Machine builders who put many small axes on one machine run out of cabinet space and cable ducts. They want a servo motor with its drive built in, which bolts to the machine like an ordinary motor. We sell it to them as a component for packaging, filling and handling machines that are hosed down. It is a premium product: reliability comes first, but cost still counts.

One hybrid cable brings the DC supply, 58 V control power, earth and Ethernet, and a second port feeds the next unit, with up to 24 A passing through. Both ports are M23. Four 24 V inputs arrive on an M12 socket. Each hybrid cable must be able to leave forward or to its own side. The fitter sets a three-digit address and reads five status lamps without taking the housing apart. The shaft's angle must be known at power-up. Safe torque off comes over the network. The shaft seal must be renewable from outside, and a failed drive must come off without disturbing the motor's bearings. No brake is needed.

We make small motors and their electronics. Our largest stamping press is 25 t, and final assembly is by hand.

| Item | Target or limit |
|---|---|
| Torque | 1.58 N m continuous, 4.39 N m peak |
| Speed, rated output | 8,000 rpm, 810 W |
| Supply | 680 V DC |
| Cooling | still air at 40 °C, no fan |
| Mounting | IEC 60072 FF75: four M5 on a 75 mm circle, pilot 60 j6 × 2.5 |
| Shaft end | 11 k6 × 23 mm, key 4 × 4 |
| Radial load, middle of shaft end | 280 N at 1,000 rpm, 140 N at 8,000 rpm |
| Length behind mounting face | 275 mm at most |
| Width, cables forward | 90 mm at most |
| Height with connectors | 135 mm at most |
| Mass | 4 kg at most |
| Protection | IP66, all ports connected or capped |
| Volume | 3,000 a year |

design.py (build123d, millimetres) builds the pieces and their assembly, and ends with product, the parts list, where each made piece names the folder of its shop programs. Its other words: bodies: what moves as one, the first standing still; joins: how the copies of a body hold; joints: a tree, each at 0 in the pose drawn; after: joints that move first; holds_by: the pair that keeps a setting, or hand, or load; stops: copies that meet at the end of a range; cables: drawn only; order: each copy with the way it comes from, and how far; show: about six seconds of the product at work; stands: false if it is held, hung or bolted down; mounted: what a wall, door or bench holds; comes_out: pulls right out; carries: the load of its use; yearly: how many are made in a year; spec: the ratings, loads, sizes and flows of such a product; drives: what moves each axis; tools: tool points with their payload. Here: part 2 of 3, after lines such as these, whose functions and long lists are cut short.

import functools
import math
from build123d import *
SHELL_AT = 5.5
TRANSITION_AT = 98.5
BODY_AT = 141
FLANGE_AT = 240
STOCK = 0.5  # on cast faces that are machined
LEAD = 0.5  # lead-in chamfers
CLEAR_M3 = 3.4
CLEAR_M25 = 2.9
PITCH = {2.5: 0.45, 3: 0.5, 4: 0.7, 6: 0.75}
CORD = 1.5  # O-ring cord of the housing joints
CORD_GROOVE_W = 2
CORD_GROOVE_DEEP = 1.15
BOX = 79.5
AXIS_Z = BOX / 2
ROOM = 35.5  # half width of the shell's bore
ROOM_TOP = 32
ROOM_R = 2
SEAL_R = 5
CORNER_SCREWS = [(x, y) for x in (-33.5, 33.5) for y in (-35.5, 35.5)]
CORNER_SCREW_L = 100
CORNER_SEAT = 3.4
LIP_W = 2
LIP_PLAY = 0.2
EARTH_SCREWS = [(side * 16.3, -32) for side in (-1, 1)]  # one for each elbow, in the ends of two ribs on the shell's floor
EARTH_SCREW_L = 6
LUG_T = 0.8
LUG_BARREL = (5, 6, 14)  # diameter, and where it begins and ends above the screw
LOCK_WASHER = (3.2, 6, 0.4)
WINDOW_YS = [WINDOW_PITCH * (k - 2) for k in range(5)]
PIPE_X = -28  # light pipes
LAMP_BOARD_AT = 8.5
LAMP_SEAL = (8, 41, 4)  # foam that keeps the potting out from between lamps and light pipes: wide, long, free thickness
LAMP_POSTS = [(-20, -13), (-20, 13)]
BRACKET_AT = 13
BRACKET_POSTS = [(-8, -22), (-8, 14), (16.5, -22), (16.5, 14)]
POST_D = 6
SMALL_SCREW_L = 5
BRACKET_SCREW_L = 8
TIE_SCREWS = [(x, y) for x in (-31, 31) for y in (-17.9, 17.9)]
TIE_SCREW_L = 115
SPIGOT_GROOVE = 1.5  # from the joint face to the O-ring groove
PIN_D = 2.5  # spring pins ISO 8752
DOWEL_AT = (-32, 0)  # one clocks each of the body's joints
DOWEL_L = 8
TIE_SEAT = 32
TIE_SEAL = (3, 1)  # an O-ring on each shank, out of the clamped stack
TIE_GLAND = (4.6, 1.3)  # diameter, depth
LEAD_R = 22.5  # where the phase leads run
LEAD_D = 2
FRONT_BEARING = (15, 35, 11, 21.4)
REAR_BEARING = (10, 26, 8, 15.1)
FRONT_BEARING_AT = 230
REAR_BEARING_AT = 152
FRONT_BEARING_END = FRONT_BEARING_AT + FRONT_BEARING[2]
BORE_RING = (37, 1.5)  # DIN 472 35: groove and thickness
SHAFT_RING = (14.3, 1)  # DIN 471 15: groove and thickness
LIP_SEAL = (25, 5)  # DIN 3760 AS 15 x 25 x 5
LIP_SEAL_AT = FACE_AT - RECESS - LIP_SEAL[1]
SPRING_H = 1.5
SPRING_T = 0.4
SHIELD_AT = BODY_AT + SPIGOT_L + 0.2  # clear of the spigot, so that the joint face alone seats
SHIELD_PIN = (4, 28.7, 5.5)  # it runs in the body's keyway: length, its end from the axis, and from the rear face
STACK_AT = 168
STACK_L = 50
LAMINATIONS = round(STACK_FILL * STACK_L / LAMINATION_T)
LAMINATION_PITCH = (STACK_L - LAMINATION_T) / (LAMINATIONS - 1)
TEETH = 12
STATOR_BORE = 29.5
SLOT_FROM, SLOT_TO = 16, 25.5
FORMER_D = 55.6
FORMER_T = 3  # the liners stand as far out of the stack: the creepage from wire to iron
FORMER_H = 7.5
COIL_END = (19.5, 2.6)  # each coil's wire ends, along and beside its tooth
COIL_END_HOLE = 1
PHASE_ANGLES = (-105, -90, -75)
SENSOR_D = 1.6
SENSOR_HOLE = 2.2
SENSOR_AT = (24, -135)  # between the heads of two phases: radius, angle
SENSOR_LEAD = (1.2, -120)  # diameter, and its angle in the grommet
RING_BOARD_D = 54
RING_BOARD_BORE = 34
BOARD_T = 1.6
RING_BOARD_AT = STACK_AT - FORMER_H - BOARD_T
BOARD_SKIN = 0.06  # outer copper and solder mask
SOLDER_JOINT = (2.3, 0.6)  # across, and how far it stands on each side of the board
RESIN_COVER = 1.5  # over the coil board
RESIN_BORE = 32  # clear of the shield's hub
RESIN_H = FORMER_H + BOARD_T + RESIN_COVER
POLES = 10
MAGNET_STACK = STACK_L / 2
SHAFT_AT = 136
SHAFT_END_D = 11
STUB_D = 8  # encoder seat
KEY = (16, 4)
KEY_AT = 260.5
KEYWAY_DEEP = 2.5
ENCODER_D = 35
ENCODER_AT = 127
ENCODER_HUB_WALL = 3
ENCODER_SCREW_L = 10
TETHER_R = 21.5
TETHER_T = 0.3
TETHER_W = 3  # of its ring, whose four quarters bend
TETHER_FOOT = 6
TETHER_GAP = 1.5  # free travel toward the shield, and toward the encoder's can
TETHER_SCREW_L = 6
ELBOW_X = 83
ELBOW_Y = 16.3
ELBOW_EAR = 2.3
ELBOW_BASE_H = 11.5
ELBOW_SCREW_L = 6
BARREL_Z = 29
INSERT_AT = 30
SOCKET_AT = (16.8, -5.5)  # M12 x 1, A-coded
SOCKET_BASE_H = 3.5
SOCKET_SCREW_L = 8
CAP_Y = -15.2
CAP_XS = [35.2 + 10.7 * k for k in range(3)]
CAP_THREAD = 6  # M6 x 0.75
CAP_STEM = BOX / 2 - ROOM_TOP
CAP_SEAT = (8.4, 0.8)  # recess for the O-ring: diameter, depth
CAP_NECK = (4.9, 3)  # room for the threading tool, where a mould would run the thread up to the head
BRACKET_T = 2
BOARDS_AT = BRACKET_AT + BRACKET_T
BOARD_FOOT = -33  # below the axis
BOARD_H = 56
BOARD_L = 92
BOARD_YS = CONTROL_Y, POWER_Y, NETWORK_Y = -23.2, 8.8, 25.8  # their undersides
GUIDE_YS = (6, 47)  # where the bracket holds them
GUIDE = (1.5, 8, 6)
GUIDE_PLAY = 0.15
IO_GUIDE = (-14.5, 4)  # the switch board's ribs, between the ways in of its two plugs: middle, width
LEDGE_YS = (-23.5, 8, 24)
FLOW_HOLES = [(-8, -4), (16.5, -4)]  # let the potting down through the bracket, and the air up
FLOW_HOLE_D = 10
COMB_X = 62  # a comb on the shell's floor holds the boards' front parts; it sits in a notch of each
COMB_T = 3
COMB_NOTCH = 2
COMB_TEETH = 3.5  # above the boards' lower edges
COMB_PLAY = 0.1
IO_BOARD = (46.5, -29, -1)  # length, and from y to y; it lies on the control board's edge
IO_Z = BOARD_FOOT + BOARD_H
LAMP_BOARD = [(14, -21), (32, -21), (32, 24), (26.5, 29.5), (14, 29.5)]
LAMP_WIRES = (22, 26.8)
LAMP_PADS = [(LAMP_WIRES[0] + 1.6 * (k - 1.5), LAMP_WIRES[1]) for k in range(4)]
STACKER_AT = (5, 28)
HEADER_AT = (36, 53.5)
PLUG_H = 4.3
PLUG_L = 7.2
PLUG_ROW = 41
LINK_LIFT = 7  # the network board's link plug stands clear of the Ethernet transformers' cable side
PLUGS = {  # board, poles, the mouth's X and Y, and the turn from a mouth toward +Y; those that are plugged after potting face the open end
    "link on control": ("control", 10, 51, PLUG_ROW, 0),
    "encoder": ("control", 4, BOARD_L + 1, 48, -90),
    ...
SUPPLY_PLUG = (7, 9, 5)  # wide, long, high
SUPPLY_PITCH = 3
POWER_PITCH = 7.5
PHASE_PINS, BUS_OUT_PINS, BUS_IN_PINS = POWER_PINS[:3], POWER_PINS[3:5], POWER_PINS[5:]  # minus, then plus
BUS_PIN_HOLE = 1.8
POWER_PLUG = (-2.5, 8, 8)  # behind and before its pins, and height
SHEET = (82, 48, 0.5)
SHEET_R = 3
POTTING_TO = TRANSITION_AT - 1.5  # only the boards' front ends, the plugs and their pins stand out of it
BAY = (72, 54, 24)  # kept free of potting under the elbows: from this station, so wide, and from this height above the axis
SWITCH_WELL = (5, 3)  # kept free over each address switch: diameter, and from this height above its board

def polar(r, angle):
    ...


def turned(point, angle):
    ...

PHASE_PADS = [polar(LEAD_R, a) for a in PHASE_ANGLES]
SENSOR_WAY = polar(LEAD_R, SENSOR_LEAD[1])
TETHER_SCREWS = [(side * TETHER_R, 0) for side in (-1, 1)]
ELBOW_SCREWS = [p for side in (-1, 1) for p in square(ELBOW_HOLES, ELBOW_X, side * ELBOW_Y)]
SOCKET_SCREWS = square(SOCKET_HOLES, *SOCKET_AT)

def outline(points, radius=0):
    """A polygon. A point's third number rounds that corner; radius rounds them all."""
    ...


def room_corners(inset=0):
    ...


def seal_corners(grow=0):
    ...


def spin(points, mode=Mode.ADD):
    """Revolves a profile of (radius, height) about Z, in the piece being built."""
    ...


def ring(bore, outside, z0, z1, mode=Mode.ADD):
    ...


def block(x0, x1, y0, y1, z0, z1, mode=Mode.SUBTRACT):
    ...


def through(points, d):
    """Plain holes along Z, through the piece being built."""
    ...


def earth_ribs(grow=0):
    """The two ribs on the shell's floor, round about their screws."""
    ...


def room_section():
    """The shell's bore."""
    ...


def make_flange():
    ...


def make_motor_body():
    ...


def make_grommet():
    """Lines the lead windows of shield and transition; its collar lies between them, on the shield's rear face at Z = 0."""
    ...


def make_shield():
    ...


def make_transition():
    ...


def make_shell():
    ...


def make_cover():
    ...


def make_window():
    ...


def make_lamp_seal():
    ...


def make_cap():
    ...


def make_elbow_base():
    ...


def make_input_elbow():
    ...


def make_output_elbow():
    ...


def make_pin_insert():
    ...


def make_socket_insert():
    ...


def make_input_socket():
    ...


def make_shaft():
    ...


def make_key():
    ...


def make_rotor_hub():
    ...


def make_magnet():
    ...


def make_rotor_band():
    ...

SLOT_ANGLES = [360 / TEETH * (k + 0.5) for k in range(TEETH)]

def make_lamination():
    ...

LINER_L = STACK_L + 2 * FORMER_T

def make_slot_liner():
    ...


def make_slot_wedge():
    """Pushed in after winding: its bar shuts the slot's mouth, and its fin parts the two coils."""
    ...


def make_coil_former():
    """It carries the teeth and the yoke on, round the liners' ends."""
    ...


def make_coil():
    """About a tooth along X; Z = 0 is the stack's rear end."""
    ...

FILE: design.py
def resin_head(former, coil, way):
    """Fills a former round the coils' heads, on the side `way` of the stack's end at Z = 0. What runs into the slots is left out"""
    with BuildPart() as resin:
        with BuildSketch(Plane.XY.offset(way * FORMER_T)):
            RegularPolygon(SLOT_TO, TEETH, major_radius=False, rotation=180 / TEETH)
            Circle(STATOR_BORE / 2 + 0.4, mode=Mode.SUBTRACT)
        extrude(amount=way * (FORMER_H - FORMER_T))
        add([former, *[Rot(0, 0, 360 / TEETH * k) * coil for k in range(TEETH)]], mode=Mode.SUBTRACT)
    return resin.part


def make_winding_resin():
    return resin_head(make_coil_former(), Pos(0, 0, -STACK_L) * make_coil(), 1)


def make_board_resin():
    """The same casting at the rear, where it also encases the coil board with its joints and the roots of the leads."""
    head, cut = resin_head(make_coil_former().mirror(Plane.XY), make_coil(), -1), Mode.SUBTRACT
    with BuildPart() as resin:
        add(head)
        ring(RESIN_BORE, FORMER_D - 0.2, -RESIN_H, -FORMER_H)
        ring(RING_BOARD_BORE, RING_BOARD_D, -FORMER_H - BOARD_T - BOARD_SKIN, BOARD_SKIN - FORMER_H, cut)
        with Locations(Pos(0, 0, -FORMER_H - BOARD_T / 2)):
            with Locations(*PHASE_PADS, *[p for ends in COIL_ENDS for p in ends]):
                Cylinder(SOLDER_JOINT[0] / 2, BOARD_T + 2 * SOLDER_JOINT[1], mode=cut)
            with Locations(*PHASE_PADS):
                Cylinder((LEAD_D + 0.05) / 2, BOARD_T + RESIN_COVER, align=(Align.CENTER, Align.CENTER, Align.MAX), mode=cut)
        through([polar(*SENSOR_AT)], SENSOR_D)
    return resin.part


def make_winding_sensor():
    with BuildPart() as sensor:
        ring(0, SENSOR_D, 0, RESIN_H - FORMER_T - 0.1)
    return sensor.part


COIL_ENDS = [[turned((COIL_END[0], side * COIL_END[1]), 360 / TEETH * k) for side in (-1, 1)] for k in range(TEETH)]


def make_coil_board():
    with BuildPart() as board:
        with BuildSketch():
            Circle(RING_BOARD_D / 2)
            Circle(RING_BOARD_BORE / 2, mode=Mode.SUBTRACT)
            with Locations(polar(*SENSOR_AT)):
                Circle(SENSOR_HOLE / 2, mode=Mode.SUBTRACT)
            with Locations(*[p for ends in COIL_ENDS for p in ends]):
                Circle(COIL_END_HOLE / 2, mode=Mode.SUBTRACT)
        extrude(amount=BOARD_T)
    return board.part


# ---------------------------------------------------------------- bearings, rings, seals and encoder (bought)

def make_inner_ring(bearing):
    bore, _, width, shoulder = bearing
    with BuildPart() as inner:
        ring(bore, shoulder, 0, width)
        chamfer(inner.edges().filter_by(GeomType.CIRCLE).group_by(SortBy.RADIUS)[0], 0.3)
    return inner.part


def make_outer_ring(bearing):
    _, outside, width, shoulder = bearing
    with BuildPart() as outer:
        ring(shoulder + 0.6, outside, 0, width)
        chamfer(outer.edges().filter_by(GeomType.CIRCLE).group_by(SortBy.RADIUS)[-1], 0.3)
    return outer.part


def make_circlip(groove, thickness, width):
    """A retaining ring in its groove; it reaches outward by width, or inward if that is negative."""
    r, eye = groove / 2, groove / 2 + 0.75 * width
    with BuildPart() as clip:
        with BuildSketch():
            Circle(max(r, r + width))
            eyes = [polar(eye, 90 + side * math.degrees(2.6 / eye)) for side in (-1, 1)]
            Circle(min(r, r + width), mode=Mode.SUBTRACT)
            with Locations(*eyes):
                Circle(0.7 * abs(width))
                Circle(0.3 * abs(width), mode=Mode.SUBTRACT)
            Rectangle(1.6, groove + 8, align=(Align.CENTER, Align.MIN), mode=Mode.SUBTRACT)
        extrude(amount=thickness)
    return clip.part


def make_wave_spring():
    """Three waves with a gap, drawn 0.2 higher than the room that it sits in."""
    rise = SPRING_H + 0.2 - SPRING_T
    with BuildPart() as spring:
        for angle in range(10, 351, 10):
            with BuildSketch(Plane.XZ.rotated((0, 0, angle))):
                with Locations((11.6, rise * (1 - math.cos(math.radians(3 * angle))) / 2)):
                    Rectangle(2.4, SPRING_T, align=(Align.CENTER, Align.MIN))
        loft(ruled=True)
    return spring.part


def make_lip_seal():
    """Its back stands on Z = 0, with a second lip beside it; the open side and the sprung lip face +Z, and grease lies between the lips."""
    r, (outside, high) = FRONT_BEARING[0] / 2, LIP_SEAL
    with BuildPart() as seal:
        spin([(outside / 2 - 0.4, 0), (outside / 2 + 0.1, 0.6), (outside / 2 + 0.1, high), (outside / 2 - 1.2, high), (outside / 2 - 1.2, 1.3),
              (r + 1.7, 1.3), (r + 1.7, high - 0.4), (r + 0.6, high - 0.4), (r - 0.15, high - 1.4), (r + 0.7, 2.2), (r + 0.7, 1.1),
              (r - 0.05, 0.5), (r + 0.5, 0)])
    return seal.part


def make_spring_pin(length):
    with BuildPart() as pin:
        r = PIN_D / 2
        spin([(r - 0.5, 0), (r - 0.25, 0), (r, 0.4), (r, length - 0.4), (r - 0.25, length), (r - 0.5, length)])
    return pin.part


def make_o_ring(bore, cord):
    with BuildPart() as seal:
        Torus((bore + cord) / 2, cord / 2)
    return seal.part


def make_shell_seal():
    path = outline(seal_corners(), SEAL_R).wire()
    with BuildPart() as seal:
        with BuildSketch(Plane(path @ 0, z_dir=path % 0)):
            Circle(CORD / 2)
        sweep(path=path)
    return seal.part


ENCODER_L = SHIELD_AT - ENCODER_AT
ENCODER_HUB_AT = SHAFT_AT - ENCODER_HUB_WALL
ENCODER_PLUG = (-11, -4, 4)  # across, up, and how far it stands out
SENSOR_PLUG = (5, -11, 2)  # the encoder's input for the winding sensor


def make_encoder_body():
    """The tether is a thin ring, fast to the can above and below and to its two feet at the sides: stiff against turning, soft along the axis."""
    tether, r, hub = ENCODER_L - TETHER_GAP - TETHER_T, ENCODER_D / 2, ENCODER_HUB_AT - ENCODER_AT - 0.1
    can = tether - TETHER_GAP
    with BuildPart() as body:
        spin([(3.5, 0), (r - 1, 0), (r, 1), (r, can), (6.05, can), (6.05, hub), (3.5, hub)])
        with BuildSketch(Plane.XY.offset(can)):
            with PolarLocations(r - TETHER_W / 2, 2, 90):
                Circle(TETHER_W / 2 - 0.2)
        extrude(amount=TETHER_GAP)
        with BuildSketch(Plane.XY.offset(tether)):
            SlotCenterToCenter(2 * TETHER_R, TETHER_FOOT)
            Circle(r)
            Circle(r - TETHER_W, mode=Mode.SUBTRACT)
        extrude(amount=TETHER_T)
        with Locations(*[(x, y, ENCODER_L) for x, y in TETHER_SCREWS]):
            Cylinder(TETHER_FOOT / 2 - 0.2, TETHER_GAP, align=(Align.CENTER, Align.CENTER, Align.MAX))
        through(TETHER_SCREWS, CLEAR_M25)
        for (x, y, out), size in ((ENCODER_PLUG, (4.3, 8.2)), (SENSOR_PLUG, (5, 3))):
            with Locations((x, y, 0)):
                Box(*size, out, align=(Align.CENTER, Align.CENTER, Align.MAX))
    return body.part


def make_encoder_hub():
    long = SHIELD_AT - ENCODER_HUB_AT - 1
    with BuildPart() as hub:
        spin([(CLEAR_M3 / 2, 0), (6, 0), (6, long), (STUB_D / 2 + 0.3, long), (STUB_D / 2, long - 0.3), (STUB_D / 2, ENCODER_HUB_WALL), (CLEAR_M3 / 2, ENCODER_HUB_WALL)])
    return hub.part


# ---------------------------------------------------------------- screws (bought)

def make_screw(d, length, head_d, head_h, key, button=False):
    r, big = d / 2, head_d / 2
    with BuildPart() as screw:
        with BuildSketch(Plane.XZ):
            with BuildLine():
                Polyline((0, head_h), (0, -length), (r - 0.3, -length), (r, 0.3 - length), (r, 0), (big, 0), (big, 0.2 if button else head_h - 0.3))
                if button:
                    RadiusArc((big, 0.2), (0.65 * key, head_h), -0.55 * head_d)
                    Line((0.65 * key, head_h), (0, head_h))
                else:
                    Polyline((big, head_h - 0.3), (big - 0.3, head_h), (0, head_h))
            make_face()
        revolve(axis=Axis.Z)
        with BuildSketch(Plane.XY.offset(head_h)):
            RegularPolygon(key / 2, 6, major_radius=False)
        extrude(amount=-0.55 * head_h, mode=Mode.SUBTRACT)
    return screw.part


def make_cap_screw(length):
    return make_screw(3, length, 5.5, 3, 2.5)


def make_small_screw(length):
    return make_screw(2.5, length, 4.7, 1.4, 1.5, button=True)


def make_bracket_screw():
    return make_screw(3, BRACKET_SCREW_L, 5.7, 1.65, 2, button=True)


def make_washer(bore, outside, thick):
    with BuildPart() as washer:
        ring(bore, outside, 0, thick)
    return washer.part


def make_earth_lug():
    d, start, end = LUG_BARREL
    with BuildPart() as lug:
        with BuildSketch():
            Circle(LOCK_WASHER[1] / 2)
            Rectangle(d - 1, start + 2, align=(Align.CENTER, Align.MIN))
            Circle(LOCK_WASHER[0] / 2, mode=Mode.SUBTRACT)
        extrude(amount=LUG_T)
        with BuildSketch(Plane.XZ.offset(-start)):
            with Locations((0, d / 2 + 0.1)):
                Circle(d / 2)
        extrude(amount=start - end)
    return lug.part


# ---------------------------------------------------------------- boards, their bracket and their plugs

def plain_board(points, holes=()):
    with BuildPart() as board:
        extrude(outline(points, 1), BOARD_T, dir=(0, 0, 1))
        if holes:
            through(holes, 2.7)
    return board.part


def long_board():
    """With the notch for the comb."""
    blank = plain_board([(0, 0), (BOARD_L, 0), (BOARD_L, BOARD_H), (0, BOARD_H)])
    with BuildPart() as board:
        add(blank)
        with BuildSketch():
            with Locations((COMB_X, 0)):
                RectangleRounded(COMB_T + 2 * COMB_PLAY, 2 * COMB_NOTCH, 0.6)
        extrude(amount=BOARD_T, mode=Mode.SUBTRACT)
    return board.part


def make_power_board():
    blank = long_board()
    with BuildPart() as board:
        add(blank)
        through(BUS_IN_PINS + BUS_OUT_PINS, BUS_PIN_HOLE)
    return board.part


def make_control_board():
    return long_board()


def make_network_board():
    return long_board()


def make_switch_board():
    length, y0, y1 = IO_BOARD
    return plain_board([(0, y0), (length, y0), (length, y1), (0, y1)])


LAMP_HOLES = [(-x, y) for x, y in LAMP_POSTS]


def make_lamp_board():
    return plain_board(LAMP_BOARD, LAMP_HOLES)


def guide_ribs():
    """The bracket's ribs as (x, y, wide, high): pairs that take each board's edge, and a ledge under each long board."""
    thick, long, _ = GUIDE
    apart = (BOARD_T + thick) / 2 + GUIDE_PLAY
    ribs = [(y - BOARD_T / 2 + side * apart, BOARD_FOOT + up, thick, long) for y in BOARD_YS for up in GUIDE_YS for side in (-1, 1)]
    ribs += [(IO_GUIDE[0], IO_Z + BOARD_T / 2 + side * apart, IO_GUIDE[1], thick) for side in (-1, 1)]
    return ribs + [(y, BOARD_FOOT - 0.03 - thick / 2, 2 * thick, thick) for y in LEDGE_YS]


def make_bracket():
    with BuildPart() as bracket:
        extrude(outline(room_corners(0.5), ROOM_R), BRACKET_T, dir=(0, 0, 1), taper=1)
        with BuildSketch(Plane.XY.offset(BRACKET_T)):
            for x, y, wide, high in guide_ribs():
                with Locations((x, y)):
                    Rectangle(wide, high)
        extrude(amount=GUIDE[2], taper=1)
        with BuildSketch():
            with Locations(*BRACKET_POSTS):
                Circle(CLEAR_M3 / 2)
            with Locations((-LAMP_WIRES[0], LAMP_WIRES[1] + 0.5)):
                RectangleRounded(10, 4.5, 1.5)
            with Locations(*FLOW_HOLES):
                Circle(FLOW_HOLE_D / 2)
            add(earth_ribs(0.5))
        extrude(amount=BRACKET_T, taper=-1, mode=Mode.SUBTRACT)
    return bracket.part


def comb_section():
    """A bar across the shell's floor, which arches over the earth ribs."""
    with BuildSketch() as sketch:
        with Locations((0, BOARD_FOOT + COMB_TEETH)):
            Rectangle(BOX, BOX, align=(Align.CENTER, Align.MAX))
        add(earth_ribs(2.3))
    return sketch.sketch


def make_comb():
    """Its front edge is a lead-in for the shell; the slots flare for the boards."""
    floor, top, half = BOARD_FOOT + COMB_NOTCH - 0.7, BOARD_FOOT + COMB_TEETH, BOARD_T / 2 + COMB_PLAY
    slot = [(half, floor), (half, top - LEAD), (half + LEAD, top), (half + LEAD, top + 0.1)]
    with BuildPart() as comb:
        loft([Pos(0, 0, z) * outline(room_corners(inset), ROOM_R) for z, inset in ((0, GUIDE_PLAY), (COMB_T - 1, 0.2), (COMB_T, 0.2 + LEAD))], ruled=True)
        extrude(comb_section(), COMB_T, dir=(0, 0, 1), mode=Mode.INTERSECT)
        with BuildSketch():
            add(earth_ribs(0.3))
            with Locations(*[(y - BOARD_T / 2, 0) for y in BOARD_YS]):
                Polygon(*slot, *[(-x, y) for x, y in reversed(slot)], align=None)
        extrude(amount=COMB_T, mode=Mode.SUBTRACT)
    return comb.part


def make_insulating_sheet():
    with BuildPart() as sheet:
        with BuildSketch():
            RectangleRounded(*SHEET[:2], SHEET_R)
        extrude(amount=SHEET[2])
    return sheet.part


def make_signal_plug(poles):
    """A latched 1.25 mm side-entry header with its plug; the wires leave at the origin, toward +Y."""
    wide = 1.25 * poles + 3.25
    with BuildPart() as plug:
        with Locations((0, -PLUG_L, 0)):
            Box(wide, 4.1, PLUG_H, align=(Align.CENTER, Align.MIN, Align.MIN))
        with Locations((0, 0, 0.5)):
            Box(wide - 2, PLUG_L - 1, 3.1, align=(Align.CENTER, Align.MAX, Align.MIN))
        with Locations((0, -0.5, 3.6)):  # latch
            Box(3, 4, 1.1, align=(Align.CENTER, Align.MAX, Align.MIN))
    return plug.part


def make_supply_plug():
    wide, long, high = SUPPLY_PLUG
    with BuildPart() as plug:
        with Locations((0, -2, 0)):
            Box(wide, long - 2, high, align=(Align.CENTER, Align.MAX, Align.MIN))
        with Locations((0, 0, 0.4)):
            Box(wide - 0.8, 3, high - 0.8, align=(Align.CENTER, Align.MAX, Align.MIN))
        with Locations((0, -0.5, high - 0.4)):  # latch
            Box(3, 5, 1.4, align=(Align.CENTER, Align.MAX, Align.MIN))
    return plug.part


def make_power_plug(poles):
    """A latched side-entry header with its plug, about the middle of its pins; the wires leave toward +X."""
    back, front, high = POWER_PLUG
    wide = POWER_PITCH * poles - 2
    with BuildPart() as plug:
        with Locations((back, 0, 0)):
            Box(6, wide, high, align=(Align.MIN, Align.CENTER, Align.MIN))
        with Locations((back, 0, 1)):
            Box(front - back, wide - 1, high - 2, align=(Align.MIN, Align.CENTER, Align.MIN))
        with Locations((0, 0, high - 1)):  # latch
            Box(front - 1, 5, 2, align=(Align.MIN, Align.CENTER, Align.MIN))
    return plug.part


STACKER_L = POWER_Y - BOARD_T - CONTROL_Y


def make_stacker():
    with BuildPart() as stacker:
        for z in (0, STACKER_L - 4):
            with Locations((0, 0, z)):
                Box(4, 20, 4, align=(Align.CENTER, Align.CENTER, Align.MIN))
        with BuildSketch():
            with GridLocations(2, 2, 2, 10):
                Rectangle(0.5, 0.5)
        extrude(amount=STACKER_L)
    return stacker.part


def make_angle_header():
    with BuildPart() as header:
        with Locations((0, BOARD_H - HEADER_AT[1], 0)):
            Box(10.2, 4.5, 3.6, align=(Align.CENTER, Align.MAX, Align.MIN))
    return header.part


def make_potting():
    """Fills the shell from the cover to its open end; Z = 0 is the bracket's face.
    It flows round the small parts and the leads and into the cover's hollows, which are left out"""
    deep, cover, lamps, cut = POTTING_TO - BOARDS_AT, SHELL_AT + STOCK - BOARDS_AT, LAMP_BOARD_AT - BOARDS_AT, Mode.SUBTRACT
    lamp_board = Pos(0, 0, lamps) * outline([(-x, y) for x, y in LAMP_BOARD])
    with BuildPart() as potting:
        # behind the bracket
        extrude(Pos(0, 0, cover) * outline(room_corners(LIP_PLAY + LIP_W + 0.1), ROOM_R) - Pos(0, 0, cover) * earth_ribs(), -BRACKET_T - cover, dir=(0, 0, 1))
        with Locations(*BRACKET_POSTS, *LAMP_POSTS):
            Cylinder(POST_D / 2 + 0.5, 2 * BOARDS_AT, mode=cut)
        extrude(lamp_board, BOARD_T, dir=(0, 0, 1), mode=cut)
        block(-ROOM, PIPE_X + LAMP_SEAL[0] / 2, -LAMP_SEAL[1] / 2, LAMP_SEAL[1] / 2, cover, lamps)
        with Locations(*FLOW_HOLES):
            Cylinder(FLOW_HOLE_D / 2, BRACKET_T, align=(Align.CENTER, Align.CENTER, Align.MAX))
        # round the boards
        extrude(room_section(), deep, dir=(0, 0, 1))
        for y in BOARD_YS:
            block(y - BOARD_T, y, BOARD_FOOT, IO_Z, 0, deep)
        block(*IO_BOARD[1:], IO_Z, IO_Z + BOARD_T, 0, IO_BOARD[0])
        for side in (-1, 1):
            block(side * ROOM - SHEET[2], side * ROOM + SHEET[2], -SHEET[1] / 2, SHEET[1] / 2, 0, deep)
        for x, y, wide, high in guide_ribs():
            block(x - wide / 2 - GUIDE_PLAY, x + wide / 2 + GUIDE_PLAY, y - high / 2 - GUIDE_PLAY, y + high / 2 + GUIDE_PLAY, 0, GUIDE[2])
        with Locations(*[(x, y, 0) for x, y in BRACKET_POSTS]):
            Cylinder(3, 1.7, align=(Align.CENTER, Align.CENTER, Align.MIN), mode=cut)
        extrude(Pos(0, 0, COMB_X - COMB_T / 2) * comb_section(), COMB_T, dir=(0, 0, 1), mode=cut)
        block(CONTROL_Y, POWER_Y - BOARD_T, BOARD_FOOT + STACKER_AT[1] - 10, BOARD_FOOT + STACKER_AT[1] + 10, STACKER_AT[0] - 2, STACKER_AT[0] + 2)
        block(CONTROL_Y - BOARD_T - 3.6, CONTROL_Y, IO_Z - 4.5, IO_Z, HEADER_AT[0] - 5.1, HEADER_AT[0] + 5.1)
        add([on_axis(BOARDS_AT).inverse() * on_board(board, x, y, turn) * make_signal_plug(poles) for board, poles, x, y, turn in PLUGS.values() if x < deep], mode=cut)
        # the bay's core draws out of the open end, and a pin out of each cap's hole
        with BuildSketch(Plane.XY.offset(BAY[0] - BOARDS_AT)):
            with Locations((0, BAY[2] + 0.5)):
                RectangleRounded(BAY[1], BOX / 2, 1.5, align=(Align.CENTER, Align.MIN))
        extrude(amount=POTTING_TO - BAY[0], taper=-1, mode=cut)
        with Locations(*[Plane((CAP_Y, IO_Z + BOARD_T + SWITCH_WELL[1], x - BOARDS_AT), z_dir=(0, 1, 0)) for x in CAP_XS]):
            Cylinder(SWITCH_WELL[0] / 2, BOX / 2, align=(Align.CENTER, Align.CENTER, Align.MIN), mode=cut)
    return potting.part


# ---------------------------------------------------------------- places

def on_axis(x, turn=0):
    """A piece's Z along the motor's axis, from station x."""
    return Plane((x, 0, AXIS_Z), x_dir=(0, 1, 0), z_dir=(1, 0, 0)).location * Rot(0, 0, turn)


def backward(x, point=(0, 0)):
    """The same with Z toward the rear, as for a screw that goes in from there."""
    return on_axis(x) * Pos(*point) * Rot(0, 180, 0)


def upright(y):
    return Plane((BOARDS_AT, y, AXIS_Z + BOARD_FOOT), x_dir=(1, 0, 0), z_dir=(0, -1, 0)).location


BOARD_PLACES = {"control": upright(CONTROL_Y), "power": upright(POWER_Y), "network": upright(NETWORK_Y), "io": Pos(BOARDS_AT, 0, AXIS_Z + IO_Z)}


def on_board(board, x, y, turn=0):
    return BOARD_PLACES[board] * Pos(x, y, BOARD_T) * Rot(0, 0, turn)


def plug_places(poles):
    return [on_board(board, x, y, turn) for board, n, x, y, turn in PLUGS.values() if n == poles]


def at_pins(pins):
    return on_board("power", pins[0][0], (pins[0][1] + pins[-1][1]) / 2)


def in_barrel(side):
    return Plane((ELBOW_X + INSERT_AT, side * ELBOW_Y, BOX + BARREL_Z), x_dir=(0, 1, 0), z_dir=(1, 0, 0)).location


SQUEEZED = CORD_GROOVE_DEEP / 2  # an O-ring's middle, from the face that it seals on
MID_GROOVE = SPIGOT_GROOVE + CORD_GROOVE_W / 2

if __name__ == "__main__":
    lamination, liner, wedge, former, coil = make_lamination(), make_slot_liner(), make_slot_wedge(), make_coil_former(), make_coil()
    hub, magnet, window, cap, elbow_base = make_rotor_hub(), make_magnet(), make_window(), make_cap(), make_elbow_base()
    tie_screw, corner_screw, bracket_screw = make_cap_screw(TIE_SCREW_L), make_cap_screw(CORNER_SCREW_L), make_bracket_screw()
    small_screw, tether_screw, elbow_screw, socket_screw = (make_small_screw(n) for n in (SMALL_SCREW_L, TETHER_SCREW_L, ELBOW_SCREW_L, SOCKET_SCREW_L))
    spigot_seal, elbow_seal, cap_seal, shell_seal = make_o_ring(55.5, CORD), make_o_ring(21, CORD), make_o_ring(6, 1), make_shell_seal()
    tie_seal, dowel, lug, lock_washer, earth_screw = make_o_ring(*TIE_SEAL), make_spring_pin(DOWEL_L), make_earth_lug(), make_washer(*LOCK_WASHER), make_cap_screw(EARTH_SCREW_L)
    sheet, plug_4, plug_10, bus_plug, supply_plug = make_insulating_sheet(), make_signal_plug(4), make_signal_plug(10), make_power_plug(2), make_supply_plug()
    assembly = Compound(children=[
        on_axis(FLANGE_AT) * make_flange(),  # Flange-1
        on_axis(BODY_AT) * make_motor_body(),  # Motor body-1
        on_axis(SHIELD_AT) * make_shield(),  # Bearing shield-1
        on_axis(SHIELD_AT + SHIELD_PIN[2]) * Pos(SHIELD_PIN[1] - SHIELD_PIN[0], 0) * Rot(0, 90, 0) * make_spring_pin(SHIELD_PIN[0]),  # Shield pin-1
        *[on_axis(x - DOWEL_L / 2) * Pos(*DOWEL_AT) * dowel for x in (FLANGE_AT, BODY_AT)],  # Dowel
        on_axis(SHIELD_AT) * make_grommet(),  # Lead grommet-1
        on_axis(TRANSITION_AT) * make_transition(),  # Transition-1
        on_axis(SHELL_AT) * make_shell(),  # Drive shell-1
        on_axis(0) * make_cover(),  # Rear cover-1
        *[on_axis(0) * Pos(0, y) * window for y in WINDOW_YS],  # Window
        *[Pos(x, CAP_Y, BOX) * cap for x in CAP_XS],  # Switch cap
        *[on_axis(STACK_AT + k * LAMINATION_PITCH) * lamination for k in range(LAMINATIONS)],  # Lamination
        *[on_axis(STACK_AT - FORMER_T, a) * liner for a in SLOT_ANGLES],  # Slot liner
        *[on_axis(STACK_AT - FORMER_T, a) * wedge for a in SLOT_ANGLES],  # Slot wedge

        *[place * former for place in (backward(STACK_AT), on_axis(STACK_AT + STACK_L))],  # Coil former
        *[on_axis(STACK_AT, 360 / TEETH * k) * coil for k in range(TEETH)],  # Coil
        on_axis(STACK_AT + STACK_L) * make_winding_resin(),  # Winding resin-1
        on_axis(STACK_AT) * make_board_resin(),  # Board resin-1
        on_axis(STACK_AT - RESIN_H) * Pos(*polar(*SENSOR_AT)) * make_winding_sensor(),  # Winding sensor-1
        on_axis(RING_BOARD_AT) * make_coil_board(),  # Coil board-1
        on_axis(SHAFT_AT) * make_shaft(),  # Shaft-1
        Pos(KEY_AT, 0, AXIS_Z - SHAFT_END_D / 2 + KEYWAY_DEEP - KEY[1]) * make_key(),  # Key-1
        *[on_axis(STACK_AT + k * MAGNET_STACK) * hub for k in range(2)],  # Rotor hub
        *[on_axis(STACK_AT + k * MAGNET_STACK + 0.1, 360 / POLES * n) * magnet for k in range(2) for n in range(POLES)],  # Magnet
        on_axis(STACK_AT) * make_rotor_band(),  # Rotor band-1
        on_axis(FRONT_BEARING_AT) * make_inner_ring(FRONT_BEARING),  # Front bearing inner ring-1
        on_axis(FRONT_BEARING_AT) * make_outer_ring(FRONT_BEARING),  # Front bearing outer ring-1
        on_axis(REAR_BEARING_AT) * make_inner_ring(REAR_BEARING),  # Rear bearing inner ring-1
        on_axis(REAR_BEARING_AT) * make_outer_ring(REAR_BEARING),  # Rear bearing outer ring-1
        on_axis(FRONT_BEARING_AT - BORE_RING[1]) * make_circlip(*BORE_RING, -3),  # Bore circlip-1
        on_axis(FRONT_BEARING_END) * make_circlip(*SHAFT_RING, 2),  # Shaft circlip-1
        on_axis(REAR_BEARING_AT - SPRING_H) * make_wave_spring(),  # Wave spring-1
        on_axis(LIP_SEAL_AT) * make_lip_seal(),  # Shaft seal-1
        *[on_axis(x) * spigot_seal for x in (FLANGE_AT - MID_GROOVE, BODY_AT + MID_GROOVE)],  # Spigot O-ring
        on_axis(ENCODER_AT) * make_encoder_body(),  # Encoder body-1
        on_axis(ENCODER_HUB_AT) * make_encoder_hub(),  # Encoder hub-1
        backward(ENCODER_HUB_AT) * lock_washer,  # Lock washer-1
        backward(ENCODER_HUB_AT - LOCK_WASHER[2]) * make_cap_screw(ENCODER_SCREW_L),  # Encoder screw-1
        *[backward(SHIELD_AT - TETHER_GAP - TETHER_T, p) * tether_screw for p in TETHER_SCREWS],  # Tether screw
        *[on_axis(BODY_AT - TIE_GLAND[1] / 2) * Pos(*p) * tie_seal for p in TIE_SCREWS],  # Tie O-ring
        *[backward(TRANSITION_AT + TIE_SEAT, p) * tie_screw for p in TIE_SCREWS],  # Tie screw
        *[on_axis(TRANSITION_AT) * Pos(*p) * lug for p in EARTH_SCREWS],  # Earth lug
        on_axis(TRANSITION_AT + LUG_T) * Pos(*EARTH_SCREWS[0]) * lock_washer,  # Lock washer-2
        on_axis(TRANSITION_AT + LUG_T) * Pos(*EARTH_SCREWS[1]) * lock_washer,  # Lock washer-3
        *[on_axis(TRANSITION_AT + LUG_T + LOCK_WASHER[2]) * Pos(*p) * earth_screw for p in EARTH_SCREWS],  # Earth screw
        *[backward(CORNER_SEAT, p) * corner_screw for p in CORNER_SCREWS],  # Corner screw
        *[on_axis(x) * shell_seal for x in (SHELL_AT + SQUEEZED, TRANSITION_AT - SQUEEZED)],  # Shell O-ring
        on_axis((SHELL_AT + STOCK + LAMP_BOARD_AT - LAMP_SEAL[2]) / 2) * Pos(PIPE_X, 0) * make_lamp_seal(),  # Lamp seal-1
        backward(LAMP_BOARD_AT + BOARD_T) * make_lamp_board(),  # Lamp board-1
        *[on_axis(LAMP_BOARD_AT + BOARD_T) * Pos(*p) * small_screw for p in LAMP_POSTS],  # Lamp board screw
        on_axis(BRACKET_AT) * make_bracket(),  # Board bracket-1
        *[on_axis(BOARDS_AT) * Pos(*p) * bracket_screw for p in BRACKET_POSTS],  # Bracket screw
        on_axis(BOARDS_AT + COMB_X - COMB_T / 2) * make_comb(),  # Board comb-1
        BOARD_PLACES["power"] * make_power_board(),  # Power board-1
        BOARD_PLACES["control"] * make_control_board(),  # Control board-1
        BOARD_PLACES["network"] * make_network_board(),  # Network board-1
        BOARD_PLACES["io"] * make_switch_board(),  # Switch board-1
        on_board("power", *STACKER_AT) * make_stacker(),  # Board stacker-1
        on_board("control", *HEADER_AT) * make_angle_header(),  # Angle header-1
        *[at_pins(pins) * bus_plug for pins in (BUS_IN_PINS, BUS_OUT_PINS)],  # Bus plug
        at_pins(PHASE_PINS) * make_power_plug(3),  # Phase plug-1
        *[place * plug_4 for place in plug_places(4)],  # Signal plug
        *[place * plug_10 for place in plug_places(10)],  # Link plug
        *[place * supply_plug for place in plug_places(2)],  # Supply plug
        plug_places(6)[0] * make_signal_plug(6),  # Input plug-1
        *[Pos(BOARDS_AT + SHEET[0] / 2, side * ROOM, AXIS_Z) * Rot(90 * side, 0, 0) * sheet for side in (-1, 1)],  # Insulating sheet
        on_axis(BOARDS_AT) * make_potting(),  # Potting-1
        Pos(ELBOW_X, -ELBOW_Y, BOX) * elbow_base,  # Input elbow base-1
        Pos(ELBOW_X, ELBOW_Y, BOX) * elbow_base,  # Output elbow base-1
        Pos(ELBOW_X, -ELBOW_Y, BOX) * make_input_elbow(),  # Input elbow-1
        Pos(ELBOW_X, ELBOW_Y, BOX) * make_output_elbow(),  # Output elbow-1
        in_barrel(-1) * make_pin_insert(),  # Pin insert-1
        in_barrel(1) * make_socket_insert(),  # Socket insert-1
        *[Pos(ELBOW_X, side * ELBOW_Y, BOX + SQUEEZED) * elbow_seal for side in (-1, 1)],  # Elbow O-ring
        *[Pos(*p, BOX + ELBOW_EAR) * elbow_screw for p in ELBOW_SCREWS],  # Elbow screw
        Pos(*SOCKET_AT, BOX) * make_input_socket(),  # Input socket-1
        Pos(*SOCKET_AT, BOX + SQUEEZED) * make_o_ring(12, CORD),  # Socket O-ring-1
        *[Pos(*p, BOX + SOCKET_BASE_H) * socket_screw for p in SOCKET_SCREWS],  # Socket screw
        *[Pos(x, CAP_Y, BOX - CAP_SEAT[1] / 2) * cap_seal for x in CAP_XS],  # Cap O-ring
    ])


# ---------------------------------------------------------------- wiring
# Rails
#   DC bus, 680 V (747 V at most), from the cabinet through the input elbow: 24 A on 2.5 mm2 to the first bus plug, across the power board to the second,
#     and on to the output elbow. From that loop a 10 A fuse in each pole feeds the bridge of six 1200 V, 30 A SiC transistors, and from there the
#     phase plug, three 1 mm2 leads and the coil board feed the coils (4.81 A continuous, 18.9 A for 100 ms). The gate drivers trip at about 40 A.
#   15 V, 0.1 A and 5 V, 60 mA, from the bus by the power board's bias module: gate drivers and the bus side of the isolators.
#   58 V, 4 A control power, looped from elbow to elbow by the network board's two supply plugs; a 0.17 A branch makes 12 V, 0.5 A (encoder),
#     3.3 V, 0.8 A (logic) and 1.2 V (Ethernet switch). A TVS behind the branch's fuse keeps ringing and surges from the cable under 100 V.
#   Earth: 2.5 mm2 from each elbow to an earth screw of its own in the shell's floor.
# Signals
#   Encoder: a 12 V pair and an RS-485 pair, to the control board, where a TVS array at the plug guards the data pair.
#     The winding's PT1000 plugs into the encoder, which sends its reading along.
#   Phase currents and bus voltage: shunts with a sense pair each, and a divider, through the stacker to isolation amplifiers on the control board.
#   Bridge temperature: a sensor between the transistors, through an isolator. Vibration and the drive's temperature: sensors on the control board.
#   Ethernet: each elbow's two pairs to a port of the network board's switch, which forwards frames and keeps IEEE 1588 time by itself;
#     the link cable joins the network processor to the control board.
#   Digital inputs: M12 socket to optocouplers on the switch board, which also reads the address switches and passes I2C on to the lamp board.
#   Safe torque off arrives over the network and has two channels, each off unless it is driven: the safety processor holds the gate drivers'
#     15 V supply on, and the motion processor holds their enable input. Both processors read both channels back.
#   There is no brake, fan or stop button.

def cable(d, colour, stations):
    return {"d": d, "finish": f"{colour} plastic", "through": [["housing", [round(v, 2) for v in p], [round(v, 3) for v in way]] for p, way in stations]}


def wire(d, colour, *corners):
    """A lead along straight runs, with bends of 3.2 diameters' radius between them."""
    points = [Vector(p) for p in corners]
    ways = [(b - a).normalized() for a, b in zip(points, points[1:])]
    stations = [(points[0], ways[0])]
    for corner, a, b in zip(points[1:], ways, ways[1:]):
        reach = 3.2 * d * math.tan(math.radians(a.get_angle(b)) / 2)
        stations += [(corner - a * reach, a), (corner + b * reach, b)]
    return cable(d, colour, [*stations, (points[-1], ways[-1])])


def inside(x, y, up):
    """A point by its height above the motor's axis."""
    return Vector(x, y, AXIS_Z + up)


def mouth(name, out=0):
    """Where the wires leave a signal plug, or a point further out."""
    board, _, x, y, turn = PLUGS[name]
    return (on_board(board, x, y, turn) * Pos(0, out, PLUG_H / 2)).position


TERMINALS = BOX + 6  # the contacts' tails in the elbows' bases
CROSSING = AXIS_Z + 27.5  # between the boards' top edges and the top wall
RISE = CROSSING - AXIS_Z - BOARD_FOOT - PLUG_ROW
UPPER, LOWER = 29.6, 26.2  # the two layers of leads in the bay, above the axis
BUS_D, SUPPLY_D, DATA_D = 2.8, 1.8, 2.8


def power_mouth(pin):
    return (on_board("power", *pin) * Pos(POWER_PLUG[1], 0, POWER_PLUG[2] / 2)).position


def supply_mouth(name, side):
    return mouth(name) + Vector(0, 0, side * SUPPLY_PITCH / 2)


def from_elbow(side, dx, dy, up):
    """Down through the input (-1) or output (1) elbow's port, to a layer of the bay."""
    x, y = ELBOW_X + dx, side * ELBOW_Y + dy
    return (x, y, TERMINALS), inside(x, y, up)


def elbow_lead(d, colour, start, turns, end):
    """Each elbow is a harness of its own: its leads run out of the shell's open end and turn back, at two stations, into plugs that face that way."""
    _, y, z = start[-1]
    return wire(d, colour, *start, (turns[0], y, z), (turns[1], end.Y, end.Z), end)


def earth_lead(side):
    start, x = from_elbow(side, -0.5, 0, UPPER), TRANSITION_AT + LUG_BARREL[0] / 2 + 0.1
    return wire(BUS_D, "#9ab520", *start, inside(x, side * ELBOW_Y, UPPER), inside(x, side * ELBOW_Y, EARTH_SCREWS[0][1] + LUG_BARREL[2]))


def link_bundle(colour, side):
    """Five of the link's ten cores."""
    way = mouth("link on control"), mouth("link on control", RISE), mouth("link on network", RISE - LINK_LIFT) + Vector(5, 0, 0), mouth("link on network")
    return wire(2.4, colour, *[p + Vector(2.5 * side, 0, 0) for p in way])


def encoder_pair(colour, side):
    """It hangs in a loop through the transition's chamber, which is its slack."""
    start, end = inside(ENCODER_AT - ENCODER_PLUG[2], *ENCODER_PLUG[:2]), mouth("encoder")
    x, low, apart = 115 + side, -23, Vector(0, 0, 1.25 * side)
    return wire(1.8, colour, start - apart, (x, start.Y, start.Z - apart.Z), inside(x, start.Y, low),
                inside(x, end.Y, low), (x, end.Y, end.Z + apart.Z), end + apart)


LEAD_PITCH = LEAD_D + 0.2
LEAD_TURN = (135, 18, 195)  # the station of the first lead's turn, the angle that its bend takes, and the angle at which the leads leave it


def phase_lead(colour, k):
    """Out of the grommet, most of the way round the encoder as slack, and on to its pin."""
    pad, (x, bend, leave), rear = PHASE_ANGLES[-1 - k], LEAD_TURN, Vector(-1, 0, 0)
    x, start, advance = x - k * LEAD_PITCH, pad + bend, 3 * LEAD_PITCH / 360
    stations = [(inside(station, *polar(LEAD_R, pad)), rear) for station in (RING_BOARD_AT, x + 3.5 * LEAD_D)]
    for angle in (start + (leave - start) * n / 8 for n in range(9)):
        way = Vector(-math.degrees(advance), *polar(LEAD_R, angle + 90)).normalized()
        stations.append((inside(x - advance * (angle - start), *polar(LEAD_R, angle)), way))
    return cable(LEAD_D, colour, [*stations, (power_mouth(PHASE_PINS[k]), rear)])


def sensor_lead():
    """From the winding sensor through the grommet, and along the encoder's can to its input."""
    d, end, beside = SENSOR_LEAD[0], inside(ENCODER_AT - SENSOR_PLUG[2], *SENSOR_PLUG[:2]), polar(ENCODER_D / 2 + 1, -100)
    x, turn = STACK_AT - RESIN_H - d / 2, end.X - 3.3 * d
    return wire(d, "white", inside(x, *polar(*SENSOR_AT)), inside(x, *SENSOR_WAY), inside(139, *SENSOR_WAY), inside(132, *beside),
                inside(turn, *beside), (turn, end.Y, end.Z), end)


def input_lead():
    """It is plugged in before the shell is pushed home, and its slack then lies in a loop over the switch board."""
    end, roof, rear = mouth("inputs"), AXIS_Z + ROOM_TOP - 1.5, BOARDS_AT + 1.1
    return wire(1.6, "black", (*SOCKET_AT, BOX - 3), (*SOCKET_AT, roof), (30, SOCKET_AT[1] + 2, roof), (30, 14, roof), (rear, 14, end.Z), (rear, end.Y, end.Z), end)


cables = [
    elbow_lead(BUS_D, "brown", from_elbow(-1, 0, -3.4, UPPER), (121, 121), power_mouth(BUS_IN_PINS[1])),
    elbow_lead(BUS_D, "grey", from_elbow(-1, -3.6, 3.4, LOWER), (119, 119), power_mouth(BUS_IN_PINS[0])),
    elbow_lead(DATA_D, "#1d8a8a", from_elbow(-1, 0, 3.4, UPPER), (117, 117), mouth("port 1")),
    elbow_lead(SUPPLY_D, "blue", from_elbow(-1, -3.6, -4.8, LOWER), (117, 121), supply_mouth("control power in", 1)),
    elbow_lead(SUPPLY_D, "white", from_elbow(-1, -3.6, -2.7, LOWER), (115, 115), supply_mouth("control power in", -1)),
    elbow_lead(BUS_D, "brown", from_elbow(1, 0, -3.4, UPPER), (125, 125), power_mouth(BUS_OUT_PINS[1])),
    elbow_lead(BUS_D, "grey", from_elbow(1, 0, 3.4, UPPER), (119, 125), power_mouth(BUS_OUT_PINS[0])),
    elbow_lead(DATA_D, "#1d8a8a", from_elbow(1, -3.6, 3.4, LOWER), (120, 120), mouth("port 2")),
    elbow_lead(SUPPLY_D, "blue", from_elbow(1, -3.6, -4.8, LOWER), (111, 119), supply_mouth("control power out", 1)),
    elbow_lead(SUPPLY_D, "white", from_elbow(1, -3.6, -2.7, LOWER), (125, 124), supply_mouth("control power out", -1)),
    earth_lead(-1), earth_lead(1),
    link_bundle("orange", 1), link_bundle("grey", -1),
    encoder_pair("red", -1), encoder_pair("black", 1), sensor_lead(),
    input_lead(),
    *[wire(1, colour, (LAMP_BOARD_AT + BOARD_T, -x, AXIS_Z + y), mouth("lamps") + Vector(0, 1.25 * (1.5 - k), 0))
      for k, (colour, (x, y)) in enumerate(zip(("red", "blue", "yellow", "black"), LAMP_PADS))],
    *[phase_lead(colour, k) for k, colour in enumerate(("black", "white", "red"))]]


# ---------------------------------------------------------------- product

def copies(name, count, first=1):
    return [f"{name}-{k}" for k in range(first, first + count)]


def put(names, way=None, travel=30, **more):
    return {"put": names if isinstance(names, list) else [names], **({"from": way, "travel": travel} if way else {}), **more}


def group(name, *steps):
    return {"group": name, "steps": list(steps)}


def made(folder, material, finish, **more):
    return {"folder": folder, "material": material, "finish": finish, **more}


def bought(name, material, finish, grams, **more):
    return {"bought": name, "material": material, "finish": finish, "grams": grams, **more}


# Every screw has a pre-applied locking patch, which the standard sizes leave out
# The long screws are tightened to 1 N m, 2 kN: 80 K of warming takes that to 3.3 of their 4.2 kN proof load.
def long_screw(length):
    return bought(f"cap screw DIN 912 M3 x {length}, extra long, class 10.9, black zinc flake", "alloy steel 42CrMo4", "blackened steel", round(0.5 + 0.055 * length, 1),
                  threads=[{"male": True, "d": 3, "pitch": PITCH[3], "from": [0, 0, 18 - length], "to": [0, 0, -length]}])


FRONT, REAR, UP, DOWN, NEAR, FAR = [1, 0, 0], [-1, 0, 0], [0, 0, 1], [0, 0, -1], [0, -1, 0], [0, 1, 0]
BLACK = "#262626 paint"  # joint faces, seats and threads are masked, so that all of the housing is bonded to earth
PLATED = "#ececec paint"  # satin nickel
INPUT_ELBOW = "M23 hybrid receptacle, angled, rotatable with friction, quarter-turn lock, 850 V 30 A"
OUTPUT_ELBOW = "M23 hybrid receptacle with coupling sleeve, angled, rotatable with friction, 850 V 30 A"
RESIN = "filled epoxy casting resin, class H"
ENCODER = "absolute encoder, 35 mm, single-turn, 18 bit, 12 V, 12000 rpm, with spring tether and PT1000 input"
# An elbow alone turns through 325 degrees; side by side, each meets its neighbour, turned square to the shaft, at both ends.
INPUT_SWING, OUTPUT_SWING = (-210.7, 30.7), (-30.7, 210.7)
laminations, magnets = copies("Lamination", LAMINATIONS), copies("Magnet", 2 * POLES)
coils, liners, wedges = copies("Coil", TEETH), copies("Slot liner", TEETH), copies("Slot wedge", TEETH)

product = {
    "name": "Servo motor with built-in drive, 75 mm bolt circle",
    "yearly": 3000,
    "pieces": {
        "Flange": made("flange", "aluminium A380", BLACK),
        "Motor body": made("motor_body", "aluminium 6063-T6", BLACK),
        "Bearing shield": made("shield", "aluminium A380", "aluminium"),
        "Transition": made("transition", "aluminium A380", BLACK),
        "Drive shell": made("shell", "aluminium 6063-T6", BLACK),
        "Rear cover": made("cover", "aluminium A380", BLACK),
        "Lead grommet": made("grommet", "silicone", "#8a3a2a rubber"),
        "Window": made("window", "PC", "white plastic"),
        "Switch cap": made("cap", "acetal (POM)", "#262626 plastic", threads=[
            {"male": True, "d": CAP_THREAD, "pitch": PITCH[6], "from": [0, 0, -CAP_NECK[1] - CAP_SEAT[1]], "to": [0, 0, -CAP_STEM]}]),
        "Lamination": made("lamination", "electrical steel M270-35A", "steel"),  # with self-bonding varnish
        "Coil former": made("coil_former", "PBT-GF30 V0", "#e6dfc8 plastic"),
        "Shaft": made("shaft", "alloy steel 42CrMo4", "steel"),
        "Rotor hub": made("rotor_hub", "steel C45", "steel"),
        "Board bracket": made("bracket", "PBT-GF30 V0", "#e6dfc8 plastic"),
        "Board comb": made("comb", "PBT-GF30 V0", "#e6dfc8 plastic"),
        "Lamp seal": made("lamp_seal", "foam", "black rubber"),  # closed cells
        "Insulating sheet": made("insulating_sheet", "PC V0", "light grey plastic"),
        **{f"{name} board": made(f"{name.lower()}_board", "FR4", "green plastic") for name in ("Power", "Control", "Network", "Switch", "Lamp", "Coil")},
        "Coil": bought("enamelled copper wire 0.56, class H, 46 turns", "copper", "copper", 13.1),
        "Winding resin": bought(RESIN, "resin", "#b07a2a plastic", 6),
        "Board resin": bought(RESIN, "resin", "#b07a2a plastic", 10.5),
        "Winding sensor": bought("PT1000 in an insulating sleeve 1.6 x 7.5, 2.5 kV", "PA6", "white plastic", 0.1),  # PA6 for its PTFE sleeve
        "Slot liner": bought(f"aramid paper slot liner 0.18 x {LINER_L}", "card", "#efe6cf plastic", 0.4),
        "Slot wedge": bought(f"aramid paper slot wedge with phase divider 0.2 x {LINER_L}", "card", "#efe6cf plastic", 0.15),
        "Magnet": bought("NdFeB arc magnet N42SH, 28 x 22 x 25, 33 degrees", "steel", "nickel", 4),
        "Rotor band": bought("aramid cord with epoxy, wound 0.25 thick", "fabric", "#c9a227 plastic", 1.5),
        "Key": bought("parallel key DIN 6885 A 4 x 4 x 16", "steel C45", "steel", 1.9),
        **{f"{end} bearing {ring_} ring": {"bought": f"BEARING {size}"} for end, size in (("Front", 6202), ("Rear", 6000)) for ring_ in ("inner", "outer")},
        "Bore circlip": bought("circlip DIN 472 35 x 1.5", "spring steel", "blackened steel", 3.5, flexible=True),
        "Shaft circlip": bought("circlip DIN 471 15 x 1", "spring steel", "blackened steel", 0.7, flexible=True),
        "Wave spring": bought(f"wave spring for a 26 bore, {SPRING_T} thick, 2.4 free, 60 N", "spring steel", "steel", 0.4, flexible=True),
        "Shaft seal": bought("shaft seal DIN 3760 AS 15 x 25 x 5 NBR, greased", "rubber NBR", "black rubber", 2.7),
        "Dowel": bought(f"spring pin ISO 8752 {PIN_D} x {DOWEL_L}", "spring steel", "blackened steel", 0.2),
        "Shield pin": bought(f"spring pin ISO 8752 {PIN_D} x {SHIELD_PIN[0]}", "spring steel", "blackened steel", 0.1),
        "Spigot O-ring": {"bought": "ORING 55.5x1.5"},
        "Shell O-ring": bought("O-ring 85 x 1.5 NBR", "rubber NBR", "black rubber", 0.6),
        "Elbow O-ring": {"bought": "ORING 21x1.5"},
        "Socket O-ring": {"bought": "ORING 12x1.5"},
        "Cap O-ring": {"bought": "ORING 6x1"},
        "Encoder body": bought(ENCODER, "aluminium", "dark grey plastic", 55),
        "Encoder hub": bought(ENCODER, "stainless steel 304", "steel", 8),
        "Encoder screw": {"bought": f"ISO4762 M3x{ENCODER_SCREW_L}"},
        "Tether screw": {"bought": f"ISO7380 M2.5x{TETHER_SCREW_L}"},
        "Tie screw": long_screw(TIE_SCREW_L),
        "Tie O-ring": {"bought": "ORING 3x1"},
        "Corner screw": long_screw(CORNER_SCREW_L),
        "Earth screw": {"bought": f"ISO4762 M3x{EARTH_SCREW_L}"},
        "Lock washer": bought("toothed lock washer DIN 6798 A 3.2", "spring steel", "zinc steel", 0.05),
        "Earth lug": bought("ring terminal M3 for 2.5 mm2", "copper", "tin", 1),
        "Lamp board screw": {"bought": f"ISO7380 M2.5x{SMALL_SCREW_L}"},
        "Bracket screw": {"bought": f"ISO7380 M3x{BRACKET_SCREW_L}"},
        "Elbow screw": {"bought": f"ISO7380 M2.5x{ELBOW_SCREW_L}", "finish": "stainless steel"},
        "Socket screw": {"bought": f"ISO7380 M2.5x{SOCKET_SCREW_L}", "finish": "stainless steel"},
        "Board stacker": bought("board stacker 2 x 10, 2 mm pitch", "PA6", "black plastic", 2.5),
        "Angle header": bought("angled pin header 1 x 4, 2.54 mm pitch", "PA6", "black plastic", 0.4),
        "Bus plug": bought("latched header with plug, 2 poles, 7.5 mm pitch, 1000 V 30 A", "PA6", "white plastic", 3),
        "Phase plug": bought("latched header with plug, 3 poles, 7.5 mm pitch, 1000 V 20 A", "PA6", "white plastic", 4),
        "Supply plug": bought("latched header with plug, 2 poles, 3 mm pitch, 250 V 8.5 A", "PA6", "black plastic", 0.8),
        "Signal plug": bought("JST GH header with plug, 4 poles", "PA6", "#efe6cf plastic", 0.3),
        "Input plug": bought("JST GH header with plug, 6 poles", "PA6", "#efe6cf plastic", 0.4),
        "Link plug": bought("JST GH header with plug, 10 poles", "PA6", "#efe6cf plastic", 0.6),
        "Potting": bought("filled silicone potting resin, 1 W/mK, 30 Shore A", "silicone", "grey rubber", 630),
        "Input elbow base": bought(INPUT_ELBOW, "zinc", PLATED, 35),
        "Input elbow": bought(INPUT_ELBOW, "zinc", PLATED, 95),
        "Output elbow base": bought(OUTPUT_ELBOW, "zinc", PLATED, 35),
        "Output elbow": bought(OUTPUT_ELBOW, "zinc", PLATED, 120),
        "Pin insert": bought("M23 hybrid contact insert with pins", "PA6", "dark grey plastic", 10),
        "Socket insert": bought("M23 hybrid contact insert with sockets", "PA6", "dark grey plastic", 12),
        "Input socket": bought("M12 A-coded panel connector, 5 pins, square flange", "brass", PLATED, 18)},
    "bodies": {
        "housing": ["Flange-1"],
        "rotor": ["Shaft-1", "Key-1", *copies("Rotor hub", 2), *magnets, "Rotor band-1", "Front bearing inner ring-1", "Rear bearing inner ring-1",
                  "Shaft circlip-1", "Encoder hub-1", "Lock washer-1", "Encoder screw-1"],
        "input elbow": ["Input elbow-1", "Pin insert-1"],
        "output elbow": ["Output elbow-1", "Socket insert-1"],
        **{f"cap {k}": [name] for k, name in enumerate(copies("Switch cap", 3), 1)}},
    "joins": [
        *[[a, b, "glue"] for a, b in zip(laminations, laminations[1:])],  # baked together by their varnish
        *[[name, "Motor body-1", "press"] for name in (laminations[0], laminations[-1])],  # the whole stack is shrunk into the hot body
        ["Bearing shield-1", "Motor body-1", "press"], ["Shield pin-1", "Bearing shield-1", "press"],
        *[[name, "Motor body-1", "press"] for name in copies("Dowel", 2)],
        ["Coil former-1", laminations[0], "glue"], ["Coil former-2", laminations[-1], "glue"], ["Coil board-1", "Coil former-1", "glue"],
        *[[a, b, "glue"] for a, b in zip(liners, coils)],
        *[[name, "Coil former-1", "glue"] for name in coils],
        *[[name, "Coil board-1", "solder"] for name in coils],
        *[[a, b, "glue"] for a, b in zip(wedges, liners)],
        ["Board resin-1", "Coil former-1", "glue"], ["Winding resin-1", "Coil former-2", "glue"], ["Winding sensor-1", "Board resin-1", "glue"],
        *[[name, "Shaft-1", "press"] for name in (*copies("Rotor hub", 2), "Front bearing inner ring-1", "Rear bearing inner ring-1", "Key-1")],
        *[[name, f"Rotor hub-{1 + k // POLES}", "glue"] for k, name in enumerate(magnets)],
        *[["Rotor band-1", name, "glue"] for name in magnets],
        ["Bore circlip-1", "Flange-1", "snap"], ["Shaft circlip-1", "Shaft-1", "snap"], ["Shaft seal-1", "Flange-1", "press"],
        ["Lead grommet-1", "Bearing shield-1", "press"],
        *[[name, "Rear cover-1", "glue"] for name in copies("Window", 5)],
        *[[name, "Drive shell-1", "glue"] for name in copies("Insulating sheet", 2)],
        *[[name, "Potting-1", "glue"] for name in ("Drive shell-1", "Power board-1", "Control board-1", "Network board-1", "Switch board-1")],
        *[[name, "Power board-1", "solder"] for name in ("Board stacker-1", *copies("Bus plug", 2), "Phase plug-1")],
        *[[name, "Control board-1", "solder"] for name in ("Board stacker-1", "Angle header-1", "Signal plug-1", "Link plug-1")],
        *[[name, "Network board-1", "solder"] for name in (*copies("Signal plug", 2, 2), "Link plug-2", *copies("Supply plug", 2))],
        *[[name, "Switch board-1", "solder"] for name in ("Angle header-1", "Signal plug-4", "Input plug-1")],
        ["Pin insert-1", "Input elbow-1", "press"], ["Socket insert-1", "Output elbow-1", "press"]],  # they latch in their barrels
    "joints": [
        {"name": "shaft", "type": "hinge", "on": "housing", "moves": "rotor", "at": [FRONT_BEARING_AT, 0, AXIS_Z], "axis": FRONT},
        {"name": "input swivel", "type": "hinge", "on": "housing", "moves": "input elbow", "at": [ELBOW_X, -ELBOW_Y, BOX + ELBOW_BASE_H], "axis": UP,
         "range": INPUT_SWING, "after": {"output swivel": 90}, "holds_by": ["Input elbow-1", "Input elbow base-1"]},
        {"name": "output swivel", "type": "hinge", "on": "housing", "moves": "output elbow", "at": [ELBOW_X, ELBOW_Y, BOX + ELBOW_BASE_H], "axis": UP,
         "range": OUTPUT_SWING, "after": {"input swivel": -90}, "holds_by": ["Output elbow-1", "Output elbow base-1"]},
        # The caps only seal: with a cap out, the rotary address switch below it is turned with a screwdriver.
        *[{"name": f"cap {k}", "type": "screw", "on": "housing", "moves": f"cap {k}", "at": [x, CAP_Y, BOX], "axis": UP, "pitch": PITCH[6],
           "range": [0, 360 * CAP_STEM / PITCH[6]], "comes_out": True, "holds_by": [f"Switch cap-{k}", f"Cap O-ring-{k}"]} for k, x in enumerate(CAP_XS, 1)]],
    "stops": [{"joint": joint, "at": end, "between": ["Input elbow-1", "Output elbow-1"]}
              for joint, swing in (("input swivel", INPUT_SWING), ("output swivel", OUTPUT_SWING)) for end in swing],
    "drives": [{"joint": "shaft", "by": ["Coil-1", "Magnet-1"], "rated": 1.58, "peak": 4.39, "speed": 8000 * 6, "brake": False}],
    "tools": [{"on": "Shaft-1", "at": [KEY_AT, 0, AXIS_Z], "payload_kg": 14}],  # 140 N across the shaft at full speed
    "carries": [{"on": ["Shaft-1"], "newtons": 280}],
    "cables": cables,
    "order": [
        group("stator",
              put(laminations[0]), *[put(name, FRONT, 5) for name in laminations[1:]], put(liners, FRONT, 55),
              put("Coil former-1", REAR, 10), put("Coil former-2", FRONT, 10), put(coils, in_place="wound"), put(wedges, FRONT, 65),
              put("Coil board-1", REAR, 10), put("Winding sensor-1", REAR, 10), put(["Board resin-1", "Winding resin-1"], in_place="poured")),
        group("motor body", put("Motor body-1"), put("Dowel-1", FRONT, 10), put("Dowel-2", REAR, 10), put("@stator", FRONT, 90)),
        group("shield", put("Bearing shield-1"), put("Shield pin-1", FAR, 10)),
        group("rotor",
              put("Shaft-1"), put("Rotor hub-2", REAR, 90), put("Rotor hub-1", REAR, 65),
              *[put(name, [0, *polar(1, 360 / POLES * k)], 10) for k, name in enumerate(magnets)],
              put("Rotor band-1", in_place="wound"), put(["Rear bearing inner ring-1", "Rear bearing outer ring-1"], REAR, 30)),
        group("transition", put("Transition-1"), put(["Spigot O-ring-2", *copies("Tie O-ring", 4)], FRONT, 10)),
        group("power board", put("Power board-1"), put(["Board stacker-1", *copies("Bus plug", 2), "Phase plug-1"], NEAR, 10)),
        group("control board", put("Control board-1"), put(["Angle header-1", "Signal plug-1", "Link plug-1"], NEAR, 10)),
        group("switch board", put("Switch board-1"), put(["Signal plug-4", "Input plug-1"], UP, 10)),
        group("network board", put("Network board-1"), put([*copies("Signal plug", 2, 2), "Link plug-2", *copies("Supply plug", 2)], NEAR, 10)),
        group("board stack", put("@power board"), put("@control board", NEAR, 20), put("@switch board", UP, 10)),
        group("shell",
              put("Drive shell-1"), put("Shell O-ring-1", REAR, 5), put("Shell O-ring-2", FRONT, 5), put(copies("Insulating sheet", 2), FRONT, 90),
              put("Socket O-ring-1", UP, 5), put("Input socket-1", UP, 10), put(copies("Socket screw", 4), UP, 20)),
